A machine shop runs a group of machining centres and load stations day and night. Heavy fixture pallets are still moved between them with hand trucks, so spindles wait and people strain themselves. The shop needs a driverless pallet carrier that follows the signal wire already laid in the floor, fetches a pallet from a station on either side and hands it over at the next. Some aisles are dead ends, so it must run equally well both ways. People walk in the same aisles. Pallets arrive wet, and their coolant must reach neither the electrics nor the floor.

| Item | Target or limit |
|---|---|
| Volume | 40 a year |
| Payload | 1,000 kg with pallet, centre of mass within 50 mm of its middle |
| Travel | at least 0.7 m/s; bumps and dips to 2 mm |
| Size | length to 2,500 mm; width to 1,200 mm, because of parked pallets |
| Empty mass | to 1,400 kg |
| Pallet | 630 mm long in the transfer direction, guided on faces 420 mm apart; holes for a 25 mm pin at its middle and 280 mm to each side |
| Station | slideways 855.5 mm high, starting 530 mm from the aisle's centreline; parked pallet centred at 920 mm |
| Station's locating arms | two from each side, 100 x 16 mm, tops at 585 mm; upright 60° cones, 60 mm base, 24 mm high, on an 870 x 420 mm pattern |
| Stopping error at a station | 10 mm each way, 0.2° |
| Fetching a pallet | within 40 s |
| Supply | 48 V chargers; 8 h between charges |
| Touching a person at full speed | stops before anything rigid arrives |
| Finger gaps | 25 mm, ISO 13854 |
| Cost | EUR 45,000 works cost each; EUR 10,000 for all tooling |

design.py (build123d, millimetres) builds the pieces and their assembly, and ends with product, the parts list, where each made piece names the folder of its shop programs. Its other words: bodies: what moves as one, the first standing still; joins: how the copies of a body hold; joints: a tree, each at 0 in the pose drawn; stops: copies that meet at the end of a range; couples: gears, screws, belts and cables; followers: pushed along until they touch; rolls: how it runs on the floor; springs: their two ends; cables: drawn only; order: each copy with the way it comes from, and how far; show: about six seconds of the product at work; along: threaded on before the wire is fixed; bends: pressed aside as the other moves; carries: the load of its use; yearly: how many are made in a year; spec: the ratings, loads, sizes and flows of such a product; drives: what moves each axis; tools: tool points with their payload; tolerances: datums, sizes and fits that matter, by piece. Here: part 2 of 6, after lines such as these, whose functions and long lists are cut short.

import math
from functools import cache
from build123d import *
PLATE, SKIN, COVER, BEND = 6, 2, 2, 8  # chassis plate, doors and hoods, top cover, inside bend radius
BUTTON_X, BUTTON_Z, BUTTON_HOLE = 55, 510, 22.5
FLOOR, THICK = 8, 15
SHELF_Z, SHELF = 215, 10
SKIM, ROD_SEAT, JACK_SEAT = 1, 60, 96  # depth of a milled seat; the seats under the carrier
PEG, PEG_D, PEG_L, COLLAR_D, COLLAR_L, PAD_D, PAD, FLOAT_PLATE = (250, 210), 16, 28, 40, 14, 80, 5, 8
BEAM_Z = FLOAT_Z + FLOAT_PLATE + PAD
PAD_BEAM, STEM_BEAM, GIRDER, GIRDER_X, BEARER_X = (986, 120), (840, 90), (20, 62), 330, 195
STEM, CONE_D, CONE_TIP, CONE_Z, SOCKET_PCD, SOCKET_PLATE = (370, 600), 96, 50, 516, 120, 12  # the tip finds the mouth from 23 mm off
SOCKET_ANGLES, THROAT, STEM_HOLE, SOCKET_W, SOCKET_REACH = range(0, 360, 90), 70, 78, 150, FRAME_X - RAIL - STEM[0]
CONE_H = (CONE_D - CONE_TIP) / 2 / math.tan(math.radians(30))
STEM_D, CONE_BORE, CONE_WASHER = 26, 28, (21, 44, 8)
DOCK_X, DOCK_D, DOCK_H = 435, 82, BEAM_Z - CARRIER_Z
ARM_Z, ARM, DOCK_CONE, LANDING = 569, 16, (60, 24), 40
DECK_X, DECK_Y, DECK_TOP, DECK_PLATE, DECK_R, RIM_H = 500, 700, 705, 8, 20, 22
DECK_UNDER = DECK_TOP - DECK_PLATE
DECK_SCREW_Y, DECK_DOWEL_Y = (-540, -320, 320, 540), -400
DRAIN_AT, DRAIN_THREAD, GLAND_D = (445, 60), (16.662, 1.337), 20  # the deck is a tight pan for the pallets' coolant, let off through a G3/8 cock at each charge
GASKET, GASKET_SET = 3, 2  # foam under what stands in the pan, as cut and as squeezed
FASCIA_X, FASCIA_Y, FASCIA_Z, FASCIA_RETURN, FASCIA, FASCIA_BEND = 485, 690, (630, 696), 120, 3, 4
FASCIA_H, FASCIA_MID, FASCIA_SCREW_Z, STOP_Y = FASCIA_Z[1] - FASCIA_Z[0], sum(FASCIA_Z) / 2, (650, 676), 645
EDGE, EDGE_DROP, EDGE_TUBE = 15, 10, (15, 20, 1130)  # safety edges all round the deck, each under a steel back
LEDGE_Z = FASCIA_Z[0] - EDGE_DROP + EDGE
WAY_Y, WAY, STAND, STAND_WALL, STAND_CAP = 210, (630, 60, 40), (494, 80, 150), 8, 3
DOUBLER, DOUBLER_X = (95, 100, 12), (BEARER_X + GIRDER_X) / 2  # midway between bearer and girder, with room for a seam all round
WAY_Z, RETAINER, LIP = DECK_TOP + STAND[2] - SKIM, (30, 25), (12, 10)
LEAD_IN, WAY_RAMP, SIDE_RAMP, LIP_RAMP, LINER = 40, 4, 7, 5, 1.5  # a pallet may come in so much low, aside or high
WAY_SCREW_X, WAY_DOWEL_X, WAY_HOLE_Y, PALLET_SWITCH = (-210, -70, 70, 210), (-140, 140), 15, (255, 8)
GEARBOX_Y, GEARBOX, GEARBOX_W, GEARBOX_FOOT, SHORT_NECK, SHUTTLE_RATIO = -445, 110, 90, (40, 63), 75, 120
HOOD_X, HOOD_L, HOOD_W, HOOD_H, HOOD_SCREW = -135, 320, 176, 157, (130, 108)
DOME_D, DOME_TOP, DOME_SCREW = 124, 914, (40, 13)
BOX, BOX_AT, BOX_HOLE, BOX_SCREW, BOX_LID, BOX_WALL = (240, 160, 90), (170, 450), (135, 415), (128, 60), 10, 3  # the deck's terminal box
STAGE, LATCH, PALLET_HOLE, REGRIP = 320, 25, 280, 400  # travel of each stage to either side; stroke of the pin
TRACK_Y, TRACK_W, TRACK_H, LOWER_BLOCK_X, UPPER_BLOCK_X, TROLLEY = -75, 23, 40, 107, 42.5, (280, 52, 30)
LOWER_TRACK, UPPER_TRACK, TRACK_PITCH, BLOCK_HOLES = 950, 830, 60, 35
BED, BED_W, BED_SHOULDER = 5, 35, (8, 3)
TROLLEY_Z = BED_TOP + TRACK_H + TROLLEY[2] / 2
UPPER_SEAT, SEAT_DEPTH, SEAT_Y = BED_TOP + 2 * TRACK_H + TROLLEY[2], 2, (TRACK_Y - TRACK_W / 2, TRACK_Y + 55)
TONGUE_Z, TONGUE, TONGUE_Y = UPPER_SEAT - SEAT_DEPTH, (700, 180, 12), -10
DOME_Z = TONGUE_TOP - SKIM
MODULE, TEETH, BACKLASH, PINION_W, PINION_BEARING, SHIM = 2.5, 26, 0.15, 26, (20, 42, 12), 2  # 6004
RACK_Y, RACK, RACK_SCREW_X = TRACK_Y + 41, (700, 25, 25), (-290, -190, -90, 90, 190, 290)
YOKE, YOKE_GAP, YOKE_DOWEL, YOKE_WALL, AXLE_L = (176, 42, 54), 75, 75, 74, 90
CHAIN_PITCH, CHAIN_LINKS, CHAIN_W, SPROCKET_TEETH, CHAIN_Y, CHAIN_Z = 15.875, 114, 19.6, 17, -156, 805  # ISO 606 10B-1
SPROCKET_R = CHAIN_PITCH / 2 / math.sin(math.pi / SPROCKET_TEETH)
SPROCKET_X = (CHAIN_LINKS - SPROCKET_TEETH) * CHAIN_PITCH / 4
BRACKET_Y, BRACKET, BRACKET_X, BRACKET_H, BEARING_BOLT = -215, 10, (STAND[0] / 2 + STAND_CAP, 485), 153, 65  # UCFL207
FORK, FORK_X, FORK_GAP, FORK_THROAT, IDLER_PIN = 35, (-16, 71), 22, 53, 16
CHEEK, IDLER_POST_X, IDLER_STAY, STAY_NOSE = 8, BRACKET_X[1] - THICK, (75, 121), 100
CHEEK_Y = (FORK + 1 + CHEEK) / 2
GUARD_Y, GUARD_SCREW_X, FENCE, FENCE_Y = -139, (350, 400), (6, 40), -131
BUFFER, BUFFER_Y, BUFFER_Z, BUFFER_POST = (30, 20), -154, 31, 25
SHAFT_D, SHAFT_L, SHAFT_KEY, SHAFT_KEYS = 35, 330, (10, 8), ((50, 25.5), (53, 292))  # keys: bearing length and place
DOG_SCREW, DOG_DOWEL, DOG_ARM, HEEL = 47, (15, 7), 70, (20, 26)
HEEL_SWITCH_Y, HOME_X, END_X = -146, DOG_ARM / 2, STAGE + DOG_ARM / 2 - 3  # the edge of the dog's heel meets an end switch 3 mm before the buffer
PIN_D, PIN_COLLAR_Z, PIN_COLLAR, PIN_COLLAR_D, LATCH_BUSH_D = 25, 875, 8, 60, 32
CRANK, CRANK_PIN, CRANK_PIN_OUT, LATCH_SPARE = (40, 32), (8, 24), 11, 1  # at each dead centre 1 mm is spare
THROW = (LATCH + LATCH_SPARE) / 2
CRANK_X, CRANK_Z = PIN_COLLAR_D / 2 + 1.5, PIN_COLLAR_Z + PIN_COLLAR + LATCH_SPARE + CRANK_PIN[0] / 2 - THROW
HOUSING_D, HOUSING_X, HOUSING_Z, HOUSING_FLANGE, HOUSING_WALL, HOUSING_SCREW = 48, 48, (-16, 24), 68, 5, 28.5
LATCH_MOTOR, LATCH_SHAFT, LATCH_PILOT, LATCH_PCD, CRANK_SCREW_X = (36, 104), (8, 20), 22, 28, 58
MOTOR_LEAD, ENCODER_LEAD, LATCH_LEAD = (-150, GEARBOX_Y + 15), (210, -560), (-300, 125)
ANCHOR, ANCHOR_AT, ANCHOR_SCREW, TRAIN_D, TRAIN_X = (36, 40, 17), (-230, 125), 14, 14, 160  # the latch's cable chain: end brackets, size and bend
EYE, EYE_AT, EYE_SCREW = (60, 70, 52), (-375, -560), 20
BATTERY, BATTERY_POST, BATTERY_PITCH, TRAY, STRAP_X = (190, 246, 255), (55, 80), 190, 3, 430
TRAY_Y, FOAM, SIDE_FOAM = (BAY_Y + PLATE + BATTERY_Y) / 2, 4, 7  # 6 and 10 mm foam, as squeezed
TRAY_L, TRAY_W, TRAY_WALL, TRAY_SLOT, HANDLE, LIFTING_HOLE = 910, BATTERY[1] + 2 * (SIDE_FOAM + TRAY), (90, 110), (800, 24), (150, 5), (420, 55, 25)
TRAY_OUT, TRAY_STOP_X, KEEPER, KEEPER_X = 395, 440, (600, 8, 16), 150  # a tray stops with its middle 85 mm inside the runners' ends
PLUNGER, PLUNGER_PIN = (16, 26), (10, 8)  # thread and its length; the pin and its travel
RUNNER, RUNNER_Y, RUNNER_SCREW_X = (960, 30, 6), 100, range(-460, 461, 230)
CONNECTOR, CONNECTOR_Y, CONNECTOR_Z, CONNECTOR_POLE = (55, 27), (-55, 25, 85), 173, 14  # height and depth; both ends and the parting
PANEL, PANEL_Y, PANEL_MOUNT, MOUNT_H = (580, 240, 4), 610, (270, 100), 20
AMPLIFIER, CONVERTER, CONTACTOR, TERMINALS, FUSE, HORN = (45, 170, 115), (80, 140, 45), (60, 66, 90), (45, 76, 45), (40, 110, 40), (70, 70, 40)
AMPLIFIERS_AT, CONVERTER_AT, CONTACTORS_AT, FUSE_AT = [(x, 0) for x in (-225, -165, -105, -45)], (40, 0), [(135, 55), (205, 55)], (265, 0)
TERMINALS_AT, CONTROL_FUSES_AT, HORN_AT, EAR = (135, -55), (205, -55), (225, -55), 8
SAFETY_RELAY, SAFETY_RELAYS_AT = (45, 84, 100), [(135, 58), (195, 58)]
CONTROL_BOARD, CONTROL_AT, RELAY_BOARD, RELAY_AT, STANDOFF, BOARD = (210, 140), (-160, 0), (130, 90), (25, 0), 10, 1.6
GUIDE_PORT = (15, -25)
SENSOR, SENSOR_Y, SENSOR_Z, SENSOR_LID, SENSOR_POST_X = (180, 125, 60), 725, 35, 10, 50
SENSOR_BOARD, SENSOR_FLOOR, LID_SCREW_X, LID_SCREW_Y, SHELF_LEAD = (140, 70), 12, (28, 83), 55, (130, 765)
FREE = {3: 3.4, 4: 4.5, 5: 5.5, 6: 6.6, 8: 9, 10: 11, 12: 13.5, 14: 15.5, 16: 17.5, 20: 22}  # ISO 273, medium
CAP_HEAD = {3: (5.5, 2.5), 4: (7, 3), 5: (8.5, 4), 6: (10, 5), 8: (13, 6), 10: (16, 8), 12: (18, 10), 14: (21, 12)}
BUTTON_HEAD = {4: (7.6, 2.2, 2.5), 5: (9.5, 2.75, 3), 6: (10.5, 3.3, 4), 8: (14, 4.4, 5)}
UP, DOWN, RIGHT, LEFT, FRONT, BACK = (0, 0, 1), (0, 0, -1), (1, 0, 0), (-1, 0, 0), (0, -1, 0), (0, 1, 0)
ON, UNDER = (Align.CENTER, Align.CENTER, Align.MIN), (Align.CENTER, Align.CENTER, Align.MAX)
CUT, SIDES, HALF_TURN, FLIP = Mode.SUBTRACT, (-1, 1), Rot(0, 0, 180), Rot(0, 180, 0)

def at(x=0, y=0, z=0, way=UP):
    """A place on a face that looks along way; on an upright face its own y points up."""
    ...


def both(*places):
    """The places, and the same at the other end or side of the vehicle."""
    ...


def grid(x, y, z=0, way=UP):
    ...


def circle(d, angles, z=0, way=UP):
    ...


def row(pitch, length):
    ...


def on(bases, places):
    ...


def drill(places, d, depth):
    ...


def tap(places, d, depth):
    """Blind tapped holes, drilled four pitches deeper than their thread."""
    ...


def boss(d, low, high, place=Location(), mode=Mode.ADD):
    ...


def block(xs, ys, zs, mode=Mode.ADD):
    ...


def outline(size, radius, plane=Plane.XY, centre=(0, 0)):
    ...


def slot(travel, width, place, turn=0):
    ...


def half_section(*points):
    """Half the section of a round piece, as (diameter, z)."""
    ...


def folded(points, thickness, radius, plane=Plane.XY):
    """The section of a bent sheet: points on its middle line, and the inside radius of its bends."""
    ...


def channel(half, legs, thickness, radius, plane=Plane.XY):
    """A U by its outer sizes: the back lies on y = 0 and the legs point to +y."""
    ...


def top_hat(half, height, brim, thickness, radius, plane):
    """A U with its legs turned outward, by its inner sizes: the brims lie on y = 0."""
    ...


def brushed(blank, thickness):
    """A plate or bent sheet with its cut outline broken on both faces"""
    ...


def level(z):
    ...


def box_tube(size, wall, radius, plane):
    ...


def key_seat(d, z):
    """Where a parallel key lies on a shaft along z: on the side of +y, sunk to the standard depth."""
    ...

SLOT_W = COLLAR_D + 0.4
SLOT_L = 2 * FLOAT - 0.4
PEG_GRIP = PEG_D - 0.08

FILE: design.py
@cache
def make_float_bushing():
    """Four slide along the vehicle in the carrier's slots. Two slide across it in the pad beams', together or, when the deck turns, opposite ways."""
    top = PAD + COLLAR_L
    with BuildPart() as bushing:
        revolve(half_section((PEG_GRIP + 1, 0), (PAD_D, 0), (PAD_D, PAD - 1), (PAD_D - 2, PAD), (COLLAR_D, PAD), (COLLAR_D, top - 1), (COLLAR_D - 2, top), (PEG_GRIP, top), (PEG_GRIP, 0.5)))
    return bushing.part


@cache
def make_float_pad():
    with BuildPart() as pad:
        revolve(half_section((PEG_GRIP + 1, 0), (PAD_D, 0), (PAD_D, PAD - 1), (PAD_D - 2, PAD), (PEG_GRIP, PAD), (PEG_GRIP, 0.5)))
    return pad.part


GIRDER_Y, GIRDER_HOLE_Y, GIRDER_HOLE_Z = FASCIA_Y - FASCIA, (90, 460), DECK_UNDER - GIRDER[1] / 2


@cache
def make_girder():
    beam, (width, height) = BEAM_Z + THICK / 2 - DECK_UNDER, GIRDER
    with BuildPart() as girder:
        extrude(outline((2 * GIRDER_Y, height), 3, centre=(0, -height / 2)), width / 2, both=True)
        for s in SIDES:
            for y, breadth in ((PEG[1], PAD_BEAM[1]), (STEM[1], STEM_BEAM[1])):
                block((s * y - breadth / 2 - 0.2, s * y + breadth / 2 + 0.2), (beam - THICK / 2, beam + THICK / 2 + 0.4), (-width, width), CUT)
            drill([at(s * y, GIRDER_HOLE_Z - DECK_UNDER, width / 2) for y in GIRDER_HOLE_Y], 22, width)
            block((s * (GIRDER_Y - EDGE - 1), s * GIRDER_Y), (-height, LEDGE_Z + FASCIA + 1 - DECK_UNDER), (-width, width), CUT)  # clears the fascia's ledge
            tap([at(s * GIRDER_Y, z - DECK_UNDER, 0, (s, 0, 0)) for z in FASCIA_SCREW_Z], 8, 15)
        tap([at(y, 0, 0, BACK) for y in DECK_SCREW_Y], 8, 14)
        drill([at(DECK_DOWEL_Y, 0, 0, BACK)], 10, 15)
    return girder.part


def pad_beam_blank():
    with BuildPart() as beam:
        extrude(outline(PAD_BEAM, 5), THICK)
        extrude(slot(SLOT_L, SLOT_W, at()), THICK, mode=CUT)
        for s in SIDES:
            drill([at(s * DOCK_X, 0, THICK)], STUD_HOLE, THICK)
            extrude(slot(50, 60, at(s * 115)), THICK, mode=CUT)
    return beam.part


@cache
def make_pad_beam():
    return brushed(pad_beam_blank(), THICK)


@cache
def make_edge_tube():
    with BuildPart() as tube:
        extrude(box_tube(EDGE_TUBE, 2, 3, Plane.XZ), EDGE_TUBE[2] / 2, both=True)
    return tube.part


BEARER = (20, 100, DECK_UNDER - BEAM_Z - THICK)


@cache
def make_bearer():
    """While the deck rides on the float, it takes the pallet's weight from a way stand straight down to the pad beam."""
    with BuildPart() as bearer:
        Box(*BEARER, align=ON)
    return bearer.part


@cache
def make_stem_beam():
    with BuildPart() as beam:
        extrude(outline(STEM_BEAM, 15), THICK)
        drill([at(s * STEM[0], 0, THICK) for s in SIDES], STUD_HOLE, THICK)
        extrude(slot(500, 46, at()), THICK, mode=CUT)
    return beam.part


CONE_RIM, STEM_L, STEM_END, STUD_L, STUD_HOLE = 8, 80, 186, THICK + 17, 16.5


@cache
def make_cone_stem():
    """The cone is set between two nuts and washers, in height and 4 mm to any side, while it sits in its socket: so all four seat together."""
    low, high = -STEM_END, STUD_L
    with BuildPart() as stem:
        revolve(half_section((0, low), (17, low), (20, low + 1.5), (20, -STEM_L), (STEM_D, -STEM_L), (STEM_D, 0), (16, 0), (16, high - 1.5), (13, high), (0, high)))  # M20 and M16 ends
    return stem.part


@cache
def make_centring_cone():
    with BuildPart() as cone:
        revolve(half_section((CONE_BORE, -CONE_RIM), (CONE_D, -CONE_RIM), (CONE_D, 0), (CONE_TIP, CONE_H), (CONE_BORE, CONE_H)))
    return cone.part


SOCKET_FLANGE = 12
SOCKET_H, SEAT_H = SOCKET_FLANGE + SOCKET_PLATE + 4, (CONE_D - THROAT) / 2 / math.tan(math.radians(30))


@cache
def make_centring_socket():
    with BuildPart() as socket:
        revolve(half_section((CONE_D, 0), (138, 0), (140, 1), (140, SOCKET_FLANGE), (100, SOCKET_FLANGE), (100, SOCKET_H - 1), (98, SOCKET_H), (THROAT, SOCKET_H), (THROAT, SEAT_H)))
        fillet(socket.edges().filter_by(GeomType.CIRCLE).filter_by_position(Axis.Z, SOCKET_FLANGE - 1, SOCKET_FLANGE + 1).sort_by(SortBy.RADIUS)[0], 1)
        drill(circle(SOCKET_PCD, SOCKET_ANGLES, SOCKET_FLANGE), 8, SOCKET_FLANGE)
    return socket.part


DOCK_MOUTH, DOCK_FLARE = 68, 11  # the flare finds a station's cone from 18 mm off
DOCK_BASE = ARM_Z + ARM + LANDING - BEAM_Z  # the foot of the seated cone
DOCK_FLOOR = DOCK_BASE + DOCK_CONE[1] + 1
DOCK_SEAT, DOCK_TIP = (DOCK_CONE[0] - 2 * (z - DOCK_BASE) * math.tan(math.radians(30)) for z in (DOCK_FLARE - DOCK_H, DOCK_FLOOR))


@cache
def make_docking_socket():
    with BuildPart() as socket:
        revolve(half_section((0, STUD_L), (13, STUD_L), (16, STUD_L - 1.5), (16, 0), (DOCK_D, 0), (DOCK_D, 1 - DOCK_H), (DOCK_D - 2, -DOCK_H),  # M16 stud
                             (DOCK_MOUTH, -DOCK_H), (DOCK_SEAT, DOCK_FLARE - DOCK_H), (DOCK_TIP, DOCK_FLOOR), (0, DOCK_FLOOR)))
    return socket.part


# ---------------------------------------------------------------- deck

LOWER_TRACK_SCREWS = [at(x, TRACK_Y) for x in row(TRACK_PITCH, LOWER_TRACK)]
UPPER_TRACK_SCREWS = [at(x, TRACK_Y) for x in row(TRACK_PITCH, UPPER_TRACK)]
RACK_SCREWS = [at(x, RACK_Y) for x in RACK_SCREW_X]
DECK_SCREWS = [at(s * GIRDER_X, y) for s in SIDES for y in DECK_SCREW_Y]
DECK_DOWELS = both(at(GIRDER_X, DECK_DOWEL_Y))
ANCHOR_SCREWS = [at(ANCHOR_AT[0], ANCHOR_AT[1] + s * ANCHOR_SCREW) for s in SIDES]
EYES = both(at(*EYE_AT))
EYE_SCREWS = on(EYES, [at(s * EYE_SCREW) for s in SIDES])
BOX_SCREWS = on([at(*BOX_AT)], grid(*BOX_SCREW))
MOTOR_HOOD_SCREWS = on([at(HOOD_X, GEARBOX_Y)], grid(*HOOD_SCREW))
HEEL_SWITCHES = [at(x, HEEL_SWITCH_Y) for x in (HOME_X, -END_X, END_X)]


def ears(size, z=0):
    """The two screw holes of a panel-mounted unit."""
    return [at(0, s * (size[1] / 2 + EAR), z) for s in SIDES]


@cache
def make_deck_plate():
    with BuildPart() as plate:
        extrude(outline((2 * DECK_X, 2 * DECK_Y), DECK_R), -DECK_PLATE)
        drill(DECK_SCREWS, FREE[8], DECK_PLATE)
        drill(DECK_DOWELS, 10, DECK_PLATE)  # they set the ways to the docking sockets
        drill(LOWER_TRACK_SCREWS + RACK_SCREWS, FREE[6], DECK_PLATE)
        drill(MOTOR_HOOD_SCREWS, 6, DECK_PLATE)
        drill(HEEL_SWITCHES, 12, DECK_PLATE)  # M12 x 1
        drill(BOX_SCREWS + ANCHOR_SCREWS, 4, DECK_PLATE)
        drill([at(*BOX_HOLE)], 70, DECK_PLATE)
        drill([at(*MOTOR_LEAD), at(*ENCODER_LEAD), at(*LATCH_LEAD)], GLAND_D, DECK_PLATE)  # M20 x 1.5
        drill([at(*DRAIN_AT)], DRAIN_THREAD[0], DECK_PLATE)  # G3/8
        drill(EYES, 16, DECK_PLATE)
        drill(EYE_SCREWS, FREE[6], DECK_PLATE)
    return plate.part


BOX_INLET, BOX_INLET_D = (BOX_HOLE[0] - BOX_AT[0], BOX_HOLE[1] - BOX_AT[1]), 78


@cache
def make_box_gasket():
    with BuildPart() as gasket:
        extrude(outline((2 * (BOX_SCREW[0] + EAR), BOX[1]), 8), GASKET)
        drill([at(*BOX_INLET, GASKET)], BOX_INLET_D, GASKET)
        drill(grid(*BOX_SCREW, GASKET), FREE[4], GASKET)
    return gasket.part


@cache
def make_eye_gasket():
    with BuildPart() as gasket:
        extrude(outline(EYE, 8), GASKET)
        drill([at(z=GASKET)], 24, GASKET)
        drill([at(s * EYE_SCREW, 0, GASKET) for s in SIDES], FREE[6], GASKET)
    return gasket.part


BED_EDGE = -TRACK_W / 2 - BED_SHOULDER[0]


@cache
def make_rail_bed():
    """Both beds and the tops of the way stands are milled in one setting of the welded deck. The rail lies against the shoulder."""
    ends = (-LOWER_TRACK / 2, LOWER_TRACK / 2)
    with BuildPart() as bed:
        block(ends, (BED_EDGE, BED_EDGE + BED_W), (0, BED))
        block(ends, (BED_EDGE, -TRACK_W / 2), (0, BED + BED_SHOULDER[1]))
        drill([at(x, 0, BED) for x in row(TRACK_PITCH, LOWER_TRACK)], FREE[6], BED)
    return bed.part


@cache
def make_rack_bed():
    with BuildPart() as bed:
        Box(RACK[0], RACK[1], BED, align=ON)
        drill([at(x, 0, BED) for x in RACK_SCREW_X], FREE[6], BED)
    return bed.part


def deck_rim_blank():
    with BuildPart() as rim:
        extrude(channel(DECK_X, DECK_Y, PLATE, DECK_R - PLATE), RIM_H, UP)
    return rim.part


@cache
def make_deck_rim():
    return brushed(deck_rim_blank(), PLATE)


@cache
def make_way_stand():
    with BuildPart() as stand:
        extrude(box_tube(STAND[1:], STAND_WALL, 12, Plane.YZ), STAND[0] / 2, both=True)
        drill([at(x, -WAY_HOLE_Y, STAND[2] / 2) for x in WAY_SCREW_X + WAY_DOWEL_X], 8, STAND_WALL)  # M8, and two reamed
        with Locations((0, 0, STAND[2] / 2)):
            Box(STAND[0], STAND[1], SKIM, align=UNDER, mode=CUT)
    return stand.part


@cache
def make_stand_cap():
    with BuildPart() as cap:
        extrude(outline((STAND[1] - 6, STAND[2] - 6), 9), STAND_CAP)
    return cap.part


@cache
def make_deck_doubler():
    """While the deck is docked, it takes the pallet's weight from an end of the far way stand across to the girder. The near stand has its brackets for that."""
    with BuildPart() as doubler:
        Box(*DOUBLER, align=UNDER)
    return doubler.part


WAY_END, WAY_FLAT = WAY[0] / 2, WAY[0] / 2 - LEAD_IN
WAY_TOP = [(-WAY_END, WAY[2] - WAY_RAMP), (-WAY_FLAT, WAY[2]), (WAY_FLAT, WAY[2]), (WAY_END, WAY[2] - WAY_RAMP)]  # ramps of under 6 degrees


@cache
def make_guideway():
    with BuildPart() as way:
        with BuildSketch(Plane.XZ):
            Polygon((-WAY_END, 0), (WAY_END, 0), *WAY_TOP[::-1], align=None)
        extrude(amount=WAY[1] / 2, both=True)
        drill([at(x, -WAY_HOLE_Y, WAY[2]) for x in WAY_SCREW_X], FREE[8], WAY[2])
        drill([at(x, -WAY_HOLE_Y, WAY[2]) for x in WAY_DOWEL_X], 8, WAY[2])
    return way.part


@cache
def make_way_liner():
    """The pallet slides on it, dry, with 1.5 kN at most."""
    with BuildPart() as liner:
        with BuildSketch(Plane.XZ):
            Polygon(*WAY_TOP, *[(x, z + LINER) for x, z in WAY_TOP[::-1]], align=None)
        extrude(amount=-WAY[1] / 2)
    return liner.part


RETAINER_SINK, LIP_END, LIP_UNDER = 9, WAY_FLAT - LIP[0] * LEAD_IN / SIDE_RAMP, RETAINER[1] - LIP[1]


@cache
def make_retainer():
    """The pallet's foot runs under the lip; guiding face and lip have one lead-in, and the lip's underside another."""
    width, height = RETAINER
    with BuildPart() as bar:
        with BuildSketch():
            Polygon((-WAY_END, -width), (WAY_END, -width), (WAY_END, -SIDE_RAMP), (LIP_END, LIP[0]), (-LIP_END, LIP[0]), (-WAY_END, -SIDE_RAMP), align=None)
        extrude(amount=height)
        with BuildSketch(Plane.XZ):
            Polygon((-WAY_FLAT, 0), (WAY_FLAT, 0), (WAY_FLAT, LIP_UNDER + LIP_RAMP), (WAY_FLAT - LEAD_IN, LIP_UNDER), (LEAD_IN - WAY_FLAT, LIP_UNDER), (-WAY_FLAT, LIP_UNDER + LIP_RAMP), align=None)
        extrude(amount=-LIP[0], mode=CUT)
        drill([at(x, -WAY_HOLE_Y, height) for x in WAY_SCREW_X], FREE[8], height)
        drill([at(x, -WAY_HOLE_Y, height) for x in WAY_SCREW_X], 15, RETAINER_SINK)
        drill([at(s * PALLET_SWITCH[0], -width, PALLET_SWITCH[1], FRONT) for s in SIDES], 8, width)  # M8 x 1
    return bar.part


CHAIN_H, WAY_CLEAR = CHAIN_Z - DECK_TOP, (WAY_END + 3, WAY_Z - DECK_TOP - 4)


@cache
def make_bearing_bracket():
    """An L round the sprocket, which also guards it; it steps down under the guideway."""
    mid, corner = BRACKET / 2, BRACKET / 2 - BRACKET_X[1]
    with BuildPart() as bracket:
        extrude(folded([(-BRACKET_X[0], mid), (corner, mid), (corner, FENCE_Y + FENCE[0] / 2 - BRACKET_Y)], BRACKET, BRACKET), BRACKET_H, UP)
        block((-WAY_CLEAR[0], 0), (0, BRACKET), (WAY_CLEAR[1], BRACKET_H), CUT)
        drill([at(-SPROCKET_X, 0, CHAIN_H, FRONT)], 50, BRACKET)
        drill([at(s * BEARING_BOLT - SPROCKET_X, 0, CHAIN_H, FRONT) for s in SIDES], FREE[14], BRACKET)
        tap([at(-x, mid, BRACKET_H) for x in GUARD_SCREW_X], 4, 11)
    return bracket.part


@cache
def make_idler_bracket():
    """Bracket and stay guide the idler's fork between them, and back the post in line with the chain."""
    with BuildPart() as bracket:
        block((BRACKET_X[0], IDLER_POST_X), (-CHEEK / 2, CHEEK / 2), (0, BRACKET_H))
        block((0, WAY_CLEAR[0]), (-CHEEK, CHEEK), (WAY_CLEAR[1], BRACKET_H), CUT)
        tap([at(x, 0, BRACKET_H) for x in GUARD_SCREW_X], 4, 11)
    return bracket.part


@cache
def make_idler_stay():
    """Its nose reaches over the dog's way and keeps the idler's axle in the fork, as the bracket does on the other side."""
    with BuildPart() as stay:
        block((-IDLER_STAY[0], 0), (-CHEEK / 2, CHEEK / 2), (0, IDLER_STAY[1]))
        block((-STAY_NOSE, 0), (-CHEEK / 2, CHEEK / 2), (CHAIN_H - IDLER_PIN / 2, IDLER_STAY[1]))
    return stay.part


@cache
def make_idler_post():
    half = CHEEK_Y + CHEEK / 2
    with BuildPart() as post:
        block((0, THICK), (-half, half), (0, BRACKET_H))
        drill([at(THICK, 0, CHAIN_H, RIGHT)], FREE[12], THICK)
    return post.part


LEG = (GEARBOX, 25, CHAIN_Z - GEARBOX / 2 - DECK_TOP)


@cache
def make_gearbox_leg():
    with BuildPart() as leg:
        Box(*LEG, align=ON)
        tap([at(s * GEARBOX_FOOT[0], 0, LEG[2]) for s in SIDES], 8, 18)
    return leg.part


def motor_hood_blank():
    with BuildPart() as hood:
        extrude(top_hat(HOOD_W / 2, HOOD_H, HOOD_SCREW[1] + 9, SKIN, 8, Plane.YZ), HOOD_L / 2, both=True)
        drill(grid(*HOOD_SCREW, SKIN), FREE[6], SKIN)
    return hood.part


@cache
def make_motor_hood():
    return brushed(motor_hood_blank(), SKIN)


def fascia_blank():
    with BuildPart() as fascia:
        extrude(channel(FASCIA_X, FASCIA_RETURN, FASCIA, FASCIA_BEND, level(FASCIA_Z[0])), FASCIA_H, UP)
        drill([at(s * GIRDER_X, 0, z, FRONT) for s in SIDES for z in FASCIA_SCREW_Z], FREE[8], FASCIA)
        drill([at(s * FASCIA_X, FASCIA_Y - STOP_Y, FASCIA_MID, (s, 0, 0)) for s in SIDES] + [at(0, 0, FASCIA_MID, FRONT)], BUTTON_HOLE, FASCIA)
    return fascia.part


@cache
def make_fascia():
    return brushed(fascia_blank(), FASCIA)


def fascia_lining(height):
    """A U that follows the fascia's inner face."""
    half, legs = FASCIA_X - FASCIA, FASCIA_RETURN - FASCIA
    with BuildPart() as lining:
        extrude(outline((2 * half, 2 * legs), FASCIA_BEND, centre=(0, legs)), height)
        block((EDGE - half, half - EDGE), (EDGE, legs), (0, height), CUT)
        block((-half, half), (legs, 2 * legs), (0, height), CUT)
    return lining.part


@cache
def make_edge_ledge():
    return fascia_lining(FASCIA)


@cache
def make_corner_guard():
    with BuildPart() as guard:
        extrude(folded([(-45, -SKIN / 2), (SKIN / 2, -SKIN / 2), (SKIN / 2, 80)], SKIN, FASCIA_BEND + FASCIA), FASCIA_H / 2, both=True)
        drill([at(SKIN, FASCIA_Y - STOP_Y, 0, RIGHT)], BUTTON_HOLE, SKIN)
    return guard.part


@cache
def make_link_plate():
    with BuildPart() as plate:
        extrude(outline((125, FASCIA_H), 5), SKIN)
        drill([at(z=SKIN)], BUTTON_HOLE, SKIN)
    return plate.part


# ---------------------------------------------------------------- shuttle and latch but for the shaft and the dome

LOWER_BLOCK_SCREWS = on([at(s * LOWER_BLOCK_X) for s in SIDES], grid(BLOCK_HOLES / 2, BLOCK_HOLES / 2, TROLLEY[2] / 2))
UPPER_BLOCK_SCREWS = on([at(s * UPPER_BLOCK_X) for s in SIDES], grid(BLOCK_HOLES / 2, BLOCK_HOLES / 2, -TROLLEY[2] / 2, DOWN))
AXLE_D, SINK, YOKE_SINK = PINION_BEARING[0], 7, 14


@cache
def make_trolley():
    side = lambda x, z=0: [at(s * x, TROLLEY[1] / 2, z, BACK) for s in SIDES]
    with BuildPart() as trolley:
        Box(*TROLLEY)
        drill(LOWER_BLOCK_SCREWS + UPPER_BLOCK_SCREWS, FREE[6], TROLLEY[2])
        drill(LOWER_BLOCK_SCREWS + UPPER_BLOCK_SCREWS, 11, SINK)
        drill(side(0)[:1], AXLE_D, TROLLEY[1])
        drill(side(DOG_SCREW), FREE[8], TROLLEY[1])
        drill(side(*DOG_DOWEL) + side(YOKE_DOWEL), 8, TROLLEY[1])
    return trolley.part


DOG_FACE = TRACK_Y - TROLLEY[1] / 2
DOG, DOG_BACK, COMB, COMB_TEETH, ROLLER_SEAT = (116, 33), 10, 9, 3, 10.4
DOG_REACH, ROLLER_Z = DOG_FACE - CHAIN_Y + COMB / 2, CHAIN_Z - SPROCKET_R - TROLLEY_Z
COMB_L, COMB_TOP, DOG_FLOOR = COMB_TEETH * CHAIN_PITCH - ROLLER_SEAT, ROLLER_Z + 6, ROLLER_Z - 8
HEEL_Z = TROLLEY[2] / 2 - DOG[1] - HEEL[1]


@cache
def make_chain_dog():
    """Reaches under the chain's lower run; the three teeth of its comb stand between the rollers. Its heel meets the buffers and passes over the switches."""
    top = TROLLEY[2] / 2
    with BuildPart() as dog:
        block((-DOG[0] / 2, DOG[0] / 2), (-DOG_BACK, 0), (top - DOG[1], top))
        block((-DOG_ARM / 2, DOG_ARM / 2), (-DOG_REACH, 0), (top - DOG[1], DOG_FLOOR))
        block((-DOG_ARM / 2, DOG_ARM / 2), (-DOG_REACH, HEEL[0] - DOG_REACH), (HEEL_Z, top - DOG[1]))
        block((-COMB_L / 2, COMB_L / 2), (-DOG_REACH, COMB - DOG_REACH), (top - DOG[1], COMB_TOP))
        for x in row(CHAIN_PITCH, COMB_L):
            extrude(slot(20, ROLLER_SEAT, at(x, -DOG_REACH, ROLLER_Z + 10, FRONT), 90), -COMB, mode=CUT)
        drill([at(s * DOG_SCREW, -DOG_BACK, 0, FRONT) for s in SIDES], 8, DOG_BACK)  # M8
        drill([at(s * DOG_DOWEL[0], -DOG_BACK, DOG_DOWEL[1], FRONT) for s in SIDES], 8, DOG_BACK)  # two dowels take the pull
    return dog.part


YOKE_DEPTH = PINION_W + 2 * SHIM + 0.1


@cache
def make_pinion_yoke():
    """Bears the axle's far end; its taller wall covers both meshes."""
    length, depth, height = YOKE
    face = lambda x: [at(s * x, depth, 0, BACK) for s in SIDES]
    with BuildPart() as yoke:
        block((-length / 2, length / 2), (0, depth), (-height / 2, height / 2))
        block((-length / 2, length / 2), (YOKE_DEPTH, depth), (-YOKE_WALL / 2, YOKE_WALL / 2))
        block((-YOKE_GAP / 2, YOKE_GAP / 2), (0, YOKE_DEPTH), (-height, height), CUT)
        drill(face(0)[:1], AXLE_D, depth)
        drill(face(YOKE_DOWEL), 8, depth)
        drill(face(DOG_SCREW), FREE[8], depth)
        drill(face(DOG_SCREW), 15, YOKE_SINK)
    return yoke.part


@cache
def make_pinion():
    pitch = MODULE * TEETH / 2
    base, tip, root = pitch * math.cos(math.radians(20)), pitch + MODULE, pitch - 1.25 * MODULE

    def flank(r, s):
        roll = math.acos(min(base / r, 1))
        turn = (math.pi * MODULE - 2 * BACKLASH) / (4 * pitch) + math.tan(math.radians(20)) - math.radians(20) - math.tan(roll) + roll
        return (r * math.cos(turn), s * r * math.sin(turn))

    with BuildPart() as pinion:
        with BuildSketch(mode=Mode.PRIVATE) as tooth:
            with BuildLine():
                for s in SIDES:
                    Line(flank(root - 1, s), flank(base, s))
                    ThreePointArc(flank(base, s), flank(pitch, s), flank(tip, s))
                ThreePointArc(flank(tip, -1), (tip, 0), flank(tip, 1))
                Line(flank(root - 1, -1), flank(root - 1, 1))
            make_face()
        with BuildSketch():
            Circle(root)
            with PolarLocations(0, TEETH):
                add(tooth.sketch)
        extrude(amount=PINION_W / 2, both=True)
        drill([at(z=PINION_W / 2)], PINION_BEARING[1] - 5, PINION_W)
        drill([at(z=PINION_W / 2), at(z=-PINION_W / 2, way=DOWN)], PINION_BEARING[1] - 0.015, PINION_BEARING[2])  # two 6004, M7
        chamfer([edge for edge in pinion.edges().filter_by(GeomType.CIRCLE) if abs(2 * edge.radius - PINION_BEARING[1]) < 1 and abs(edge.center().Z) > SHIM], 0.5)
    return pinion.part


@cache
def make_rack():
    pitch, slope, top = math.pi * MODULE, math.tan(math.radians(20)), RACK[2]
    half = (pitch / 2 + BACKLASH) / 2
    with BuildPart() as rack:
        Box(*RACK, align=ON)
        with BuildSketch(Plane.XZ):
            with GridLocations(pitch, 0, int(RACK[0] / pitch), 1):
                Polygon((-half - MODULE * slope, top), (1.25 * MODULE * slope - half, top - 2.25 * MODULE), (half - 1.25 * MODULE * slope, top - 2.25 * MODULE), (half + MODULE * slope, top), align=None)
        extrude(amount=RACK[1], both=True, mode=CUT)
        tap([at(x, way=DOWN) for x in RACK_SCREW_X], 6, 12)
    return rack.part


DOME_SEAT = DOME_D + 0.05


def tongue_plate():
    with BuildPart() as tongue:
        extrude(outline(TONGUE, 15, centre=(0, TONGUE_Y)), -TONGUE[2])
        extrude(outline((UPPER_TRACK, 36), 8, centre=(0, TRACK_Y)), -TONGUE[2])  # backs the rail's ends
        extrude(outline((50, ANCHOR_AT[1] + ANCHOR[1] / 2), 8, centre=(ANCHOR_AT[0], (ANCHOR_AT[1] + ANCHOR[1] / 2) / 2)), -TONGUE[2])  # draws the cable chain
        drill(ANCHOR_SCREWS, 4, TONGUE[2])
        drill(UPPER_TRACK_SCREWS + RACK_SCREWS, FREE[6], TONGUE[2])
        drill(grid(*DOME_SCREW) + [at()], FREE[8], TONGUE[2])  # the middle one drains the dome
    return tongue.part


@cache
def make_tongue():
    with BuildPart() as tongue:
        add(tongue_plate())
        drill([at()], DOME_SEAT, SKIM)  # centres the dome
        block((-UPPER_TRACK, UPPER_TRACK), SEAT_Y, (-TONGUE[2], SEAT_DEPTH - TONGUE[2]), CUT)  # seat of rail and rack; the rail lies against its wall
    return tongue.part


@cache
def make_sprocket_shaft():
    with BuildPart() as shaft:
        Cylinder((SHAFT_D - 0.02) / 2, SHAFT_L, align=ON)
        chamfer(shaft.edges().filter_by(GeomType.CIRCLE), 1)
        for length, z in SHAFT_KEYS:
            extrude(slot(length, SHAFT_KEY[0], key_seat(SHAFT_D, z)), SHAFT_KEY[1], mode=CUT)
    return shaft.part


FORK_R = 5


@cache
def make_idler_fork():
    """The tension screw draws it along the chain's line, and the idler's axle lies in both cheeks."""
    with BuildPart() as fork:
        block(FORK_X, (-FORK / 2, FORK / 2), (-FORK / 2, FORK / 2))
        extrude(outline((2 * FORK_THROAT, FORK_GAP), FORK_R), FORK, both=True, mode=CUT)
        drill([at(0, FORK / 2, 0, BACK)], IDLER_PIN, FORK)
        drill([at(FORK_X[1], 0, 0, RIGHT)], 12, FORK_X[1] - FORK_THROAT)  # M12
    return fork.part


DOME_H, PIN_STOP = DOME_TOP - DOME_Z, PIN_COLLAR_Z + PIN_COLLAR - DOME_Z
PIN_SWITCH_Z, SPOT_FACE, DOME_BORE = (PIN_STOP - 5, PIN_STOP - LATCH - 4), 2, PIN_COLLAR_D + 2
HOUSING_SCREWS, LATCH_MOTOR_SCREWS = [at(s * HOUSING_SCREW) for s in SIDES], circle(LATCH_PCD, range(45, 360, 90))
CRANK_SEAT, CRANK_BORE_X = at(HOUSING_X, 0, CRANK_Z - DOME_Z, RIGHT), CRANK_X - CRANK_PIN_OUT - 0.5

@cache
def make_latch_dome():
    with BuildPart() as dome:
        with BuildSketch(Plane.XZ):
            with BuildLine():
                Polyline((25, DOME_H), (LATCH_BUSH_D / 2 + 0.5, DOME_H), (LATCH_BUSH_D / 2, DOME_H - 0.5), (LATCH_BUSH_D / 2, PIN_STOP), (DOME_BORE / 2, PIN_STOP), (DOME_BORE / 2, 0), (DOME_D / 2, 0), (DOME_D / 2, DOME_H - 37))
                RadiusArc((DOME_D / 2, DOME_H - 37), (25, DOME_H), -37)
            make_face()
        revolve()
        tap(grid(*DOME_SCREW, 0, DOWN), 8, 16)
        boss(HOUSING_FLANGE + 1, 0, DOME_D / 2, CRANK_SEAT, CUT)
        drill([CRANK_SEAT], HOUSING_D, HOUSING_X - CRANK_BORE_X)
        tap(on([CRANK_SEAT], HOUSING_SCREWS), 4, 12.5)
        drill([at(0, DOME_D / 2, z, BACK) for z in PIN_SWITCH_Z], 8, DOME_D / 2)  # M8 x 1
        drill([at(0, DOME_D / 2, z, BACK) for z in PIN_SWITCH_Z], 16, SPOT_FACE)
    return dome.part


@cache
def make_latch_bush():
    fit, bore, length = LATCH_BUSH_D + 0.07, PIN_D + 0.12, DOME_H - PIN_STOP  # the bore closes to about 0.07 of play
    with BuildPart() as bush:
        revolve(half_section((bore + 1, 0), (fit - 1, 0), (fit, 1), (fit, length), (bore, length), (bore, 0.5)))
    return bush.part


PIN_L, SPIGOT = DOME_TOP + LATCH - PIN_COLLAR_Z, PIN_COLLAR_Z - DOME_Z - LATCH - LATCH_SPARE


@cache
def make_latch_pin():
    """The spigot centres the spring, and is the pin's lower stop."""
    with BuildPart() as pin:
        revolve(half_section((0, -SPIGOT), (26, -SPIGOT), (28, 1 - SPIGOT), (28, 0), (PIN_COLLAR_D, 0), (PIN_COLLAR_D, PIN_COLLAR), (PIN_D, PIN_COLLAR), (PIN_D, PIN_L - 7), (PIN_D - 8, PIN_L), (0, PIN_L)))
        fillet(pin.edges().filter_by(GeomType.CIRCLE).filter_by_position(Axis.Z, -0.1, 0.1).sort_by(SortBy.RADIUS)[0], 0.5)
    return pin.part


CRANK_SCREW = at(0, -CRANK[0] / 2, CRANK_SCREW_X - CRANK_X, FRONT)


@cache
def make_latch_crank():
    """It runs greased in the housing, so the motor's shaft takes only the torque, by a set screw on its flat."""
    journal, length = CRANK[0] - 0.06, CRANK[1]
    with BuildPart() as crank:
        revolve(half_section((0, 0), (journal - 1, 0), (journal, 0.5), (journal, length - 0.5), (journal - 1, length), (0, length)))
        drill([at(0, THROW, 0, DOWN)], CRANK_PIN[0], CRANK_PIN[1] - CRANK_PIN_OUT + 1)
        drill([at(z=length)], LATCH_SHAFT[0], 13)
        drill([CRANK_SCREW], 5, CRANK[0] / 2)  # M5
    return crank.part


@cache
def make_crank_housing():
    """With crank and motor it comes out of the dome as one, on two screws."""
    (low, high), spigot, pilot = HOUSING_Z, HOUSING_D - 0.1, LATCH_PILOT + 0.1
    with BuildPart() as housing:
        revolve(half_section((CRANK[0] + 1, low), (spigot - 1, low), (spigot, low + 0.5), (spigot, 0), (HOUSING_FLANGE, 0), (HOUSING_FLANGE, HOUSING_WALL), (HOUSING_D, HOUSING_WALL), (HOUSING_D, high),
                             (pilot, high), (pilot, high - HOUSING_WALL), (CRANK[0], high - HOUSING_WALL), (CRANK[0], low + 0.5)))
        drill(on([at(z=HOUSING_WALL)], HOUSING_SCREWS), FREE[4], HOUSING_WALL)
        drill(on([at(z=high)], LATCH_MOTOR_SCREWS), FREE[3], HOUSING_WALL)
        drill([at(0, -HOUSING_D / 2, CRANK_SCREW_X - HOUSING_X, FRONT)], 6, 6)  # reaches the set screw, and drains
    return housing.part


@cache
def make_latch_spring():
    with BuildPart() as spring:
        boss(33, 0, PIN_COLLAR_Z - DOME_Z)
        boss(29, 0, PIN_COLLAR_Z - DOME_Z, mode=CUT)
    return spring.part


@cache
def make_buffer_post():
    with BuildPart() as post:
        block((-BUFFER[0] / 2, BUFFER[0] / 2), (0, BUFFER_Z + BUFFER[0] / 2), (0, BUFFER_POST))
        drill([at(0, BUFFER_Z, way=DOWN)], 8, BUFFER_POST)  # M8
    return post.part


FENCE_X = (BRACKET + 1 - BRACKET_X[1], IDLER_POST_X - IDLER_STAY[0] - 1)


@cache
def make_chain_fence():
    with BuildPart() as fence:
        block(FENCE_X, (-FENCE[0] / 2, FENCE[0] / 2), (0, FENCE[1]))
    return fence.part


GUARD_Z = DECK_TOP + BRACKET_H
GUARD_SCREWS = [at(s * x, y, GUARD_Z + SKIN) for s, y in zip(SIDES, (BRACKET_Y + BRACKET / 2, CHAIN_Y - CHEEK_Y)) for x in GUARD_SCREW_X]


def chain_guard_blank():
    """Stand, brackets, fence and this shut the chain in, but for the slot that the dog runs in."""
    top, low, end, stay = GUARD_Z + SKIN / 2, TROLLEY_Z + DOG_FLOOR + 1.7, IDLER_POST_X - 1, DECK_TOP + IDLER_STAY[1] + 1
    leg = (GUARD_Y - SKIN, GUARD_Y + SKIN)
    with BuildPart() as guard:
        extrude(folded([(GUARD_Y, low), (GUARD_Y, top), (BRACKET_Y - 2, top)], SKIN, SKIN, Plane.YZ.offset(FENCE_X[0])), end - FENCE_X[0], RIGHT)
        extrude(outline((2 * WAY_CLEAR[0], WAY[1] + 2), 3, level(GUARD_Z), (0, -WAY_Y)), SKIN, mode=CUT)
        block((FENCE_X[1], end), leg, (low, stay), CUT)
        block((SPROCKET_X + FORK_X[0] - 9, end), leg, (CHAIN_Z - FORK / 2 - 2, stay), CUT)
        drill(GUARD_SCREWS, FREE[4], SKIN)
    return guard.part


@cache
def make_chain_guard():
    return brushed(chain_guard_blank(), SKIN)


# ---------------------------------------------------------------- battery trays, panels, sensors and boards

SUNK_HEAD, RUNNER_SINK = 9, 1  # ISO 10642 M4


@cache
def make_tray_runner():
    """A tray of 135 kg slides on two of them with 130 to 190 N."""
    with BuildPart() as runner:
        Box(*RUNNER, align=ON)
        with Locations(*[at(x, 0, RUNNER[2]) for x in RUNNER_SCREW_X]):
            CounterSinkHole(FREE[4] / 2, SUNK_HEAD / 2 + RUNNER_SINK, counter_sink_angle=90)
        drill([at(s * STRAP_X, 0, RUNNER[2]) for s in SIDES], FREE[8], RUNNER[2])
    return runner.part


TRAY_LOCKS = [at(STRAP_X, s * RUNNER_Y, TRAY) for s in SIDES]


@cache
def make_battery_tray():
    """Both draw out to the right, once their connectors are parted and two screws are out, until the step in the wall meets the stop's pin.
    With a battery trolley under the tray and the pin drawn back, it slides right out, and hangs from a hoist by its four holes."""
    (x, z, d), half = LIFTING_HOLE, TRAY_W / 2
    with BuildPart() as tray:
        extrude(channel(half, TRAY_WALL[1], TRAY, TRAY, Plane.YZ), TRAY_L / 2, both=True)
        block((TRAY_STOP_X - PLUNGER_PIN[0] / 2 - TRAY_OUT, TRAY_L / 2), (-half, half), TRAY_WALL, CUT)
        drill([at(s * x, -half, z, FRONT) for s in SIDES], d, TRAY_W)
        drill([at(s * STRAP_X, 0, TRAY) for s in SIDES], 6, TRAY)  # press-in studs
        drill(TRAY_LOCKS, FREE[8], TRAY)
        drill([at(z=TRAY)], FREE[6], TRAY)  # drain
    return tray.part


@cache
def make_tray_handle():
    with BuildPart() as plate:
        extrude(outline((TRAY_W, HANDLE[0]), 6, centre=(0, HANDLE[0] / 2)), HANDLE[1])
        extrude(slot(160, 35, at(0, HANDLE[0] - 40)), HANDLE[1], mode=CUT)
    return plate.part


STRAP_LEG = at(2 * BATTERY_PITCH + FOAM + TRAY, 0, CONNECTOR_Z, RIGHT)
CONNECTOR_SCREWS = [at(sum(CONNECTOR_Y[:2]) / 2, s * CONNECTOR_POLE) for s in SIDES]


@cache
def make_battery_strap():
    with BuildPart() as strap:
        extrude(top_hat(2 * BATTERY_PITCH + FOAM, BATTERY[2] + FOAM, STRAP_X + 20, TRAY, TRAY, Plane.XZ), 30, both=True)
        drill([at(s * STRAP_X, 0, TRAY) for s in SIDES], FREE[6], TRAY)
        drill(on([STRAP_LEG], CONNECTOR_SCREWS), 4, TRAY)
    return strap.part


def board_holes(size, z=0):
    """At the corners, and in the middle of a long edge."""
    return grid(size[0] / 2 - 5, size[1] / 2 - 5, z) + [at(0, s * (size[1] / 2 - 5), z) for s in SIDES if size[0] > 120]


POWER_UNITS = [*((p, AMPLIFIER) for p in AMPLIFIERS_AT), (CONVERTER_AT, CONVERTER), *((p, CONTACTOR) for p in CONTACTORS_AT), (FUSE_AT, FUSE), (TERMINALS_AT, TERMINALS), (CONTROL_FUSES_AT, TERMINALS)]
CONTROL_UNITS = [(HORN_AT, HORN), (TERMINALS_AT, TERMINALS), *((p, SAFETY_RELAY) for p in SAFETY_RELAYS_AT)]
POWER_SCREWS = [at(*p) * ear for p, size in POWER_UNITS for ear in ears(size)]
CONTROL_SCREWS = [at(*p) * ear for p, size in CONTROL_UNITS for ear in ears(size)]
BOARD_POSTS = on([at(*CONTROL_AT)], board_holes(CONTROL_BOARD)) + on([at(*RELAY_AT)], board_holes(RELAY_BOARD))


@cache
def make_power_panel():
    with BuildPart() as panel:
        extrude(outline(PANEL, 6), -PANEL[2])
        drill(grid(*PANEL_MOUNT), FREE[6], PANEL[2])
        drill(POWER_SCREWS, 4, PANEL[2])
    return panel.part


@cache
def make_control_panel():
    with BuildPart() as panel:
        extrude(outline(PANEL, 6), -PANEL[2])
        drill(grid(*PANEL_MOUNT), FREE[6], PANEL[2])
        drill(CONTROL_SCREWS, 4, PANEL[2])
        drill(BOARD_POSTS, 3, PANEL[2])
    return panel.part


SENSOR_POCKET, SEAL_LINE, SEAL_R, GROOVE = (152, 84), (160, 92), 13, (3, 2)  # a 2.5 mm cord, squeezed by a fifth
LID_SCREWS = [p for x in LID_SCREW_X for p in grid(x, LID_SCREW_Y)]


@cache
def make_sensor_case():
    with BuildPart() as case:
        extrude(outline(SENSOR, 8), SENSOR[2])
        extrude(outline(SENSOR_POCKET, 9, level(SENSOR_FLOOR)), SENSOR[2], mode=CUT)
        tap(on([at(z=SENSOR[2])], LID_SCREWS), 4, 12)
        tap(board_holes(SENSOR_BOARD, SENSOR_FLOOR), 3, 6.8)
        with BuildSketch(level(SENSOR[2])):
            RectangleRounded(SEAL_LINE[0] + GROOVE[0], SEAL_LINE[1] + GROOVE[0], SEAL_R + GROOVE[0] / 2)
            RectangleRounded(SEAL_LINE[0] - GROOVE[0], SEAL_LINE[1] - GROOVE[0], SEAL_R - GROOVE[0] / 2, mode=CUT)
        extrude(amount=-GROOVE[1], mode=CUT)
    return case.part


@cache
def make_sensor_lid():
    with BuildPart() as lid:
        extrude(outline(SENSOR, 8), SENSOR_LID)
        drill(on([at(z=SENSOR_LID)], LID_SCREWS), FREE[4], SENSOR_LID)
        drill([at(s * SENSOR_POST_X, 0, SENSOR_LID) for s in SIDES], FREE[8], SENSOR_LID)
        drill([at(*GUIDE_PORT, SENSOR_LID)], 12.4, SENSOR_LID)
    return lid.part


SENSOR_TOP = SENSOR_Z + SENSOR[2] + SENSOR_LID
SENSOR_POST_L = SHELF_Z - SENSOR_TOP


@cache
def make_sensor_post():
    with BuildPart() as post:
        Cylinder(15, SENSOR_POST_L, align=ON)
        tap([at(z=SENSOR_POST_L), at(way=DOWN)], 8, 22)
    return post.part


def bare_board(size):
    with BuildPart() as board:
        extrude(outline(size, 2), BOARD)
        drill(board_holes(size, BOARD), 3.2, BOARD)
    return board.part


@cache
def make_control_board():
    return bare_board(CONTROL_BOARD)


@cache
def make_stop_board():
    return bare_board(RELAY_BOARD)


@cache
def make_guide_board():
    return bare_board(SENSOR_BOARD)


# ---------------------------------------------------------------- standard parts and bought units

def hexagon(across, low, high, mode=Mode.ADD):
    with BuildSketch(level(low)) as sketch:
        RegularPolygon(across / 2, 6, major_radius=False)
    extrude(sketch.sketch, high - low, UP, mode=mode)


@cache
def cap_screw(d, length):
    with BuildPart() as screw:
        boss(d, -length, 0)
        boss(CAP_HEAD[d][0], 0, d)
        hexagon(CAP_HEAD[d][1], 0.45 * d, d, CUT)
    return screw.part


@cache
def button_screw(d, length):
    head, height, key = BUTTON_HEAD[d]
    with BuildPart() as screw:
        revolve(half_section((0, -length), (d, -length), (d, 0), (head, 0), (head, 0.15 * height), (0.85 * head, 0.55 * height), (1.25 * key, height), (0, height)))
        hexagon(key, 0.35 * height, height, CUT)
    return screw.part


@cache
def hexagon_screw(d, length, across, height):
    with BuildPart() as screw:
        boss(d, -length, 0)
        hexagon(across, 0, height)
    return screw.part


@cache
def sunk_screw(d, length, head):
    with BuildPart() as screw:
        revolve(half_section((0, -length), (d, -length), (d, (d - head) / 2), (head, 0), (0, 0)))
        hexagon(2.5, -1.5, 0, CUT)
    return screw.part


@cache
def nut(d, across, height):
    with BuildPart() as part:
        hexagon(across, 0, height)
        boss(d, 0, height, mode=CUT)
    return part.part


@cache
def ring(bore, outside, height):
    with BuildPart() as part:
        boss(outside, 0, height)
        boss(bore, 0, height, mode=CUT)
    return part.part


@cache
def pin(d, length):
    with BuildPart() as part:
        boss(d, 0, length)
        chamfer(part.edges().filter_by(GeomType.CIRCLE), 0.4)
    return part.part


@cache
def set_screw(d, length):
    with BuildPart() as screw:
        boss(d, -length, 0)
        hexagon(d / 2, -length / 2, 0, CUT)
    return screw.part


@cache
def rivet(grip):
    with BuildPart() as part:
        revolve(half_section((0, 2.4), (4.6, 1.6), (7, 0), (4, 0), (4, -grip), (7, -grip), (4.6, -grip - 1.6), (0, -grip - 2.4)))
    return part.part


@cache
def parallel_key(width, height, length):
    with BuildPart() as key:
        extrude(slot(length - width, width, at()), height)
    return key.part


@cache
def square_key(width, height, length):
    with BuildPart() as key:
        Box(length, width, height, align=ON)
    return key.part


@cache
def slotted_nut(d, outside, height):
    with BuildPart() as part:
        add(ring(d, outside, height))
        with PolarLocations(outside / 2, 4, 45):
            Box(5, 6, height, align=ON, mode=CUT)
        drill([at(0, outside / 2, height / 2, BACK)], 3, 3)  # the lock screw's socket
    return part.part


@cache
def make_standoff():
    with BuildPart() as part:
        hexagon(5.5, 0, STANDOFF)
        boss(3, -6, 0)
        drill([at(z=STANDOFF)], 3, 7)
    return part.part


@cache
def grommet(d, plate):
    bore, lip, flange = d - 4, d + (2 if d < 20 else 5), 1.5 if d < 20 else 2
    with BuildPart() as part:
        revolve(half_section((bore, -plate - flange), (lip, -plate - flange), (lip, -plate), (d, -plate), (d, 0), (lip, 0), (lip, flange), (bore, flange)))
    return part.part


@cache
def make_chain_anchor():
    with BuildPart() as anchor:
        Box(*ANCHOR, align=ON)
        Box(ANCHOR[0], TRAIN_D + 1, TRAIN_D + 0.5, align=ON, mode=CUT)
        drill([at(0, s * ANCHOR_SCREW, ANCHOR[2]) for s in SIDES], FREE[4], ANCHOR[2])
    return anchor.part


@cache
def make_sensor_seal():
    with BuildPart() as seal:
        with BuildSketch(Plane.XZ):
            with Locations((SEAL_LINE[0] / 2, 0)):
                Circle(1.25)
        sweep(path=outline(SEAL_LINE, SEAL_R).wire())
    return seal.part


@cache
def make_gland():
    with BuildPart() as gland:
        revolve(half_section((7, -15), (12, -15), (12, 5.5), (16.7, 5.5), (16.7, 17), (12, 22), (5, 22), (5, 12), (7, 10)))
        hexagon(15, 0, 3.5)
        boss(7, 0, 3.5, mode=CUT)
    return gland.part


@cache
def make_deck_gland():
    """Body, sealing ring, insert and dome nut as one."""
    with BuildPart() as gland:
        revolve(half_section((0, -DECK_PLATE), (GLAND_D, -DECK_PLATE), (GLAND_D, 0), (24, 0), (24, 20), (21, 25), (16, 27), (0, 27)))
        hexagon(25, 0, 6.5)
        hexagon(25, 7.5, 17)
        boss(13, -DECK_PLATE, 27, mode=CUT)
    return gland.part


BALL_VALVE_MINI_D = 16.662  # thread, major diameter
BALL_VALVE_MINI_BORE = 8  # bore
BALL_VALVE_MINI_L = 43  # length, end to end
BALL_VALVE_MINI_DEEP = 9.5  # depth of the female thread
BALL_VALVE_MINI_MALE = 9  # length of the male thread
BALL_VALVE_MINI_AF = 21  # both hexagons, across flats
BALL_VALVE_MINI_BALL = 11.2  # ball diameter
BALL_VALVE_MINI_STEM = 5  # stem diameter
BALL_VALVE_MINI_H = 27  # from the pipe's axis to the handle's top
BALL_VALVE_MINI_REACH = 24  # length of the T handle


def make_ball_valve_mini_body():
    with BuildPart() as body:
        with BuildSketch(Plane.YZ.offset(BALL_VALVE_MINI_MALE - BALL_VALVE_MINI_L / 2)):
            Circle(BALL_VALVE_MINI_AF / 2 - 0.5)
        extrude(amount=BALL_VALVE_MINI_L - BALL_VALVE_MINI_MALE - 1)
        with BuildSketch(Plane.YZ.offset(BALL_VALVE_MINI_L / 2)):
            RegularPolygon(BALL_VALVE_MINI_AF / 2, 6, major_radius=False)
        extrude(amount=-BALL_VALVE_MINI_DEEP - 2)
        with BuildSketch(Plane.YZ.offset(BALL_VALVE_MINI_MALE - BALL_VALVE_MINI_L / 2)):  # a second hexagon, to screw the male end in
            RegularPolygon(BALL_VALVE_MINI_AF / 2, 6, major_radius=False)
        extrude(amount=5)
        with BuildSketch(Plane.YZ.offset(-BALL_VALVE_MINI_L / 2)):
            Circle(BALL_VALVE_MINI_D / 2)
        extrude(amount=BALL_VALVE_MINI_MALE + 1)
        chamfer(body.edges().group_by(Axis.X)[0], 0.06 * BALL_VALVE_MINI_D)
        Cylinder(BALL_VALVE_MINI_STEM / 2 + 2.5, 0.62 * BALL_VALVE_MINI_H, align=(Align.CENTER, Align.CENTER, Align.MIN))  # the stem's neck
        with Locations(Rotation(0, 90, 0)):
            Cylinder(BALL_VALVE_MINI_BORE / 2, BALL_VALVE_MINI_L, mode=Mode.SUBTRACT)
        with Locations(Location(((BALL_VALVE_MINI_L - BALL_VALVE_MINI_DEEP) / 2, 0, 0), (0, 90, 0))):
            Cylinder(BALL_VALVE_MINI_D / 2, BALL_VALVE_MINI_DEEP, mode=Mode.SUBTRACT)
        Sphere(BALL_VALVE_MINI_BALL / 2 + 0.15, mode=Mode.SUBTRACT)
        Cylinder(BALL_VALVE_MINI_STEM / 2 + 0.1, BALL_VALVE_MINI_H, align=(Align.CENTER, Align.CENTER, Align.MIN), mode=Mode.SUBTRACT)
    return body.part
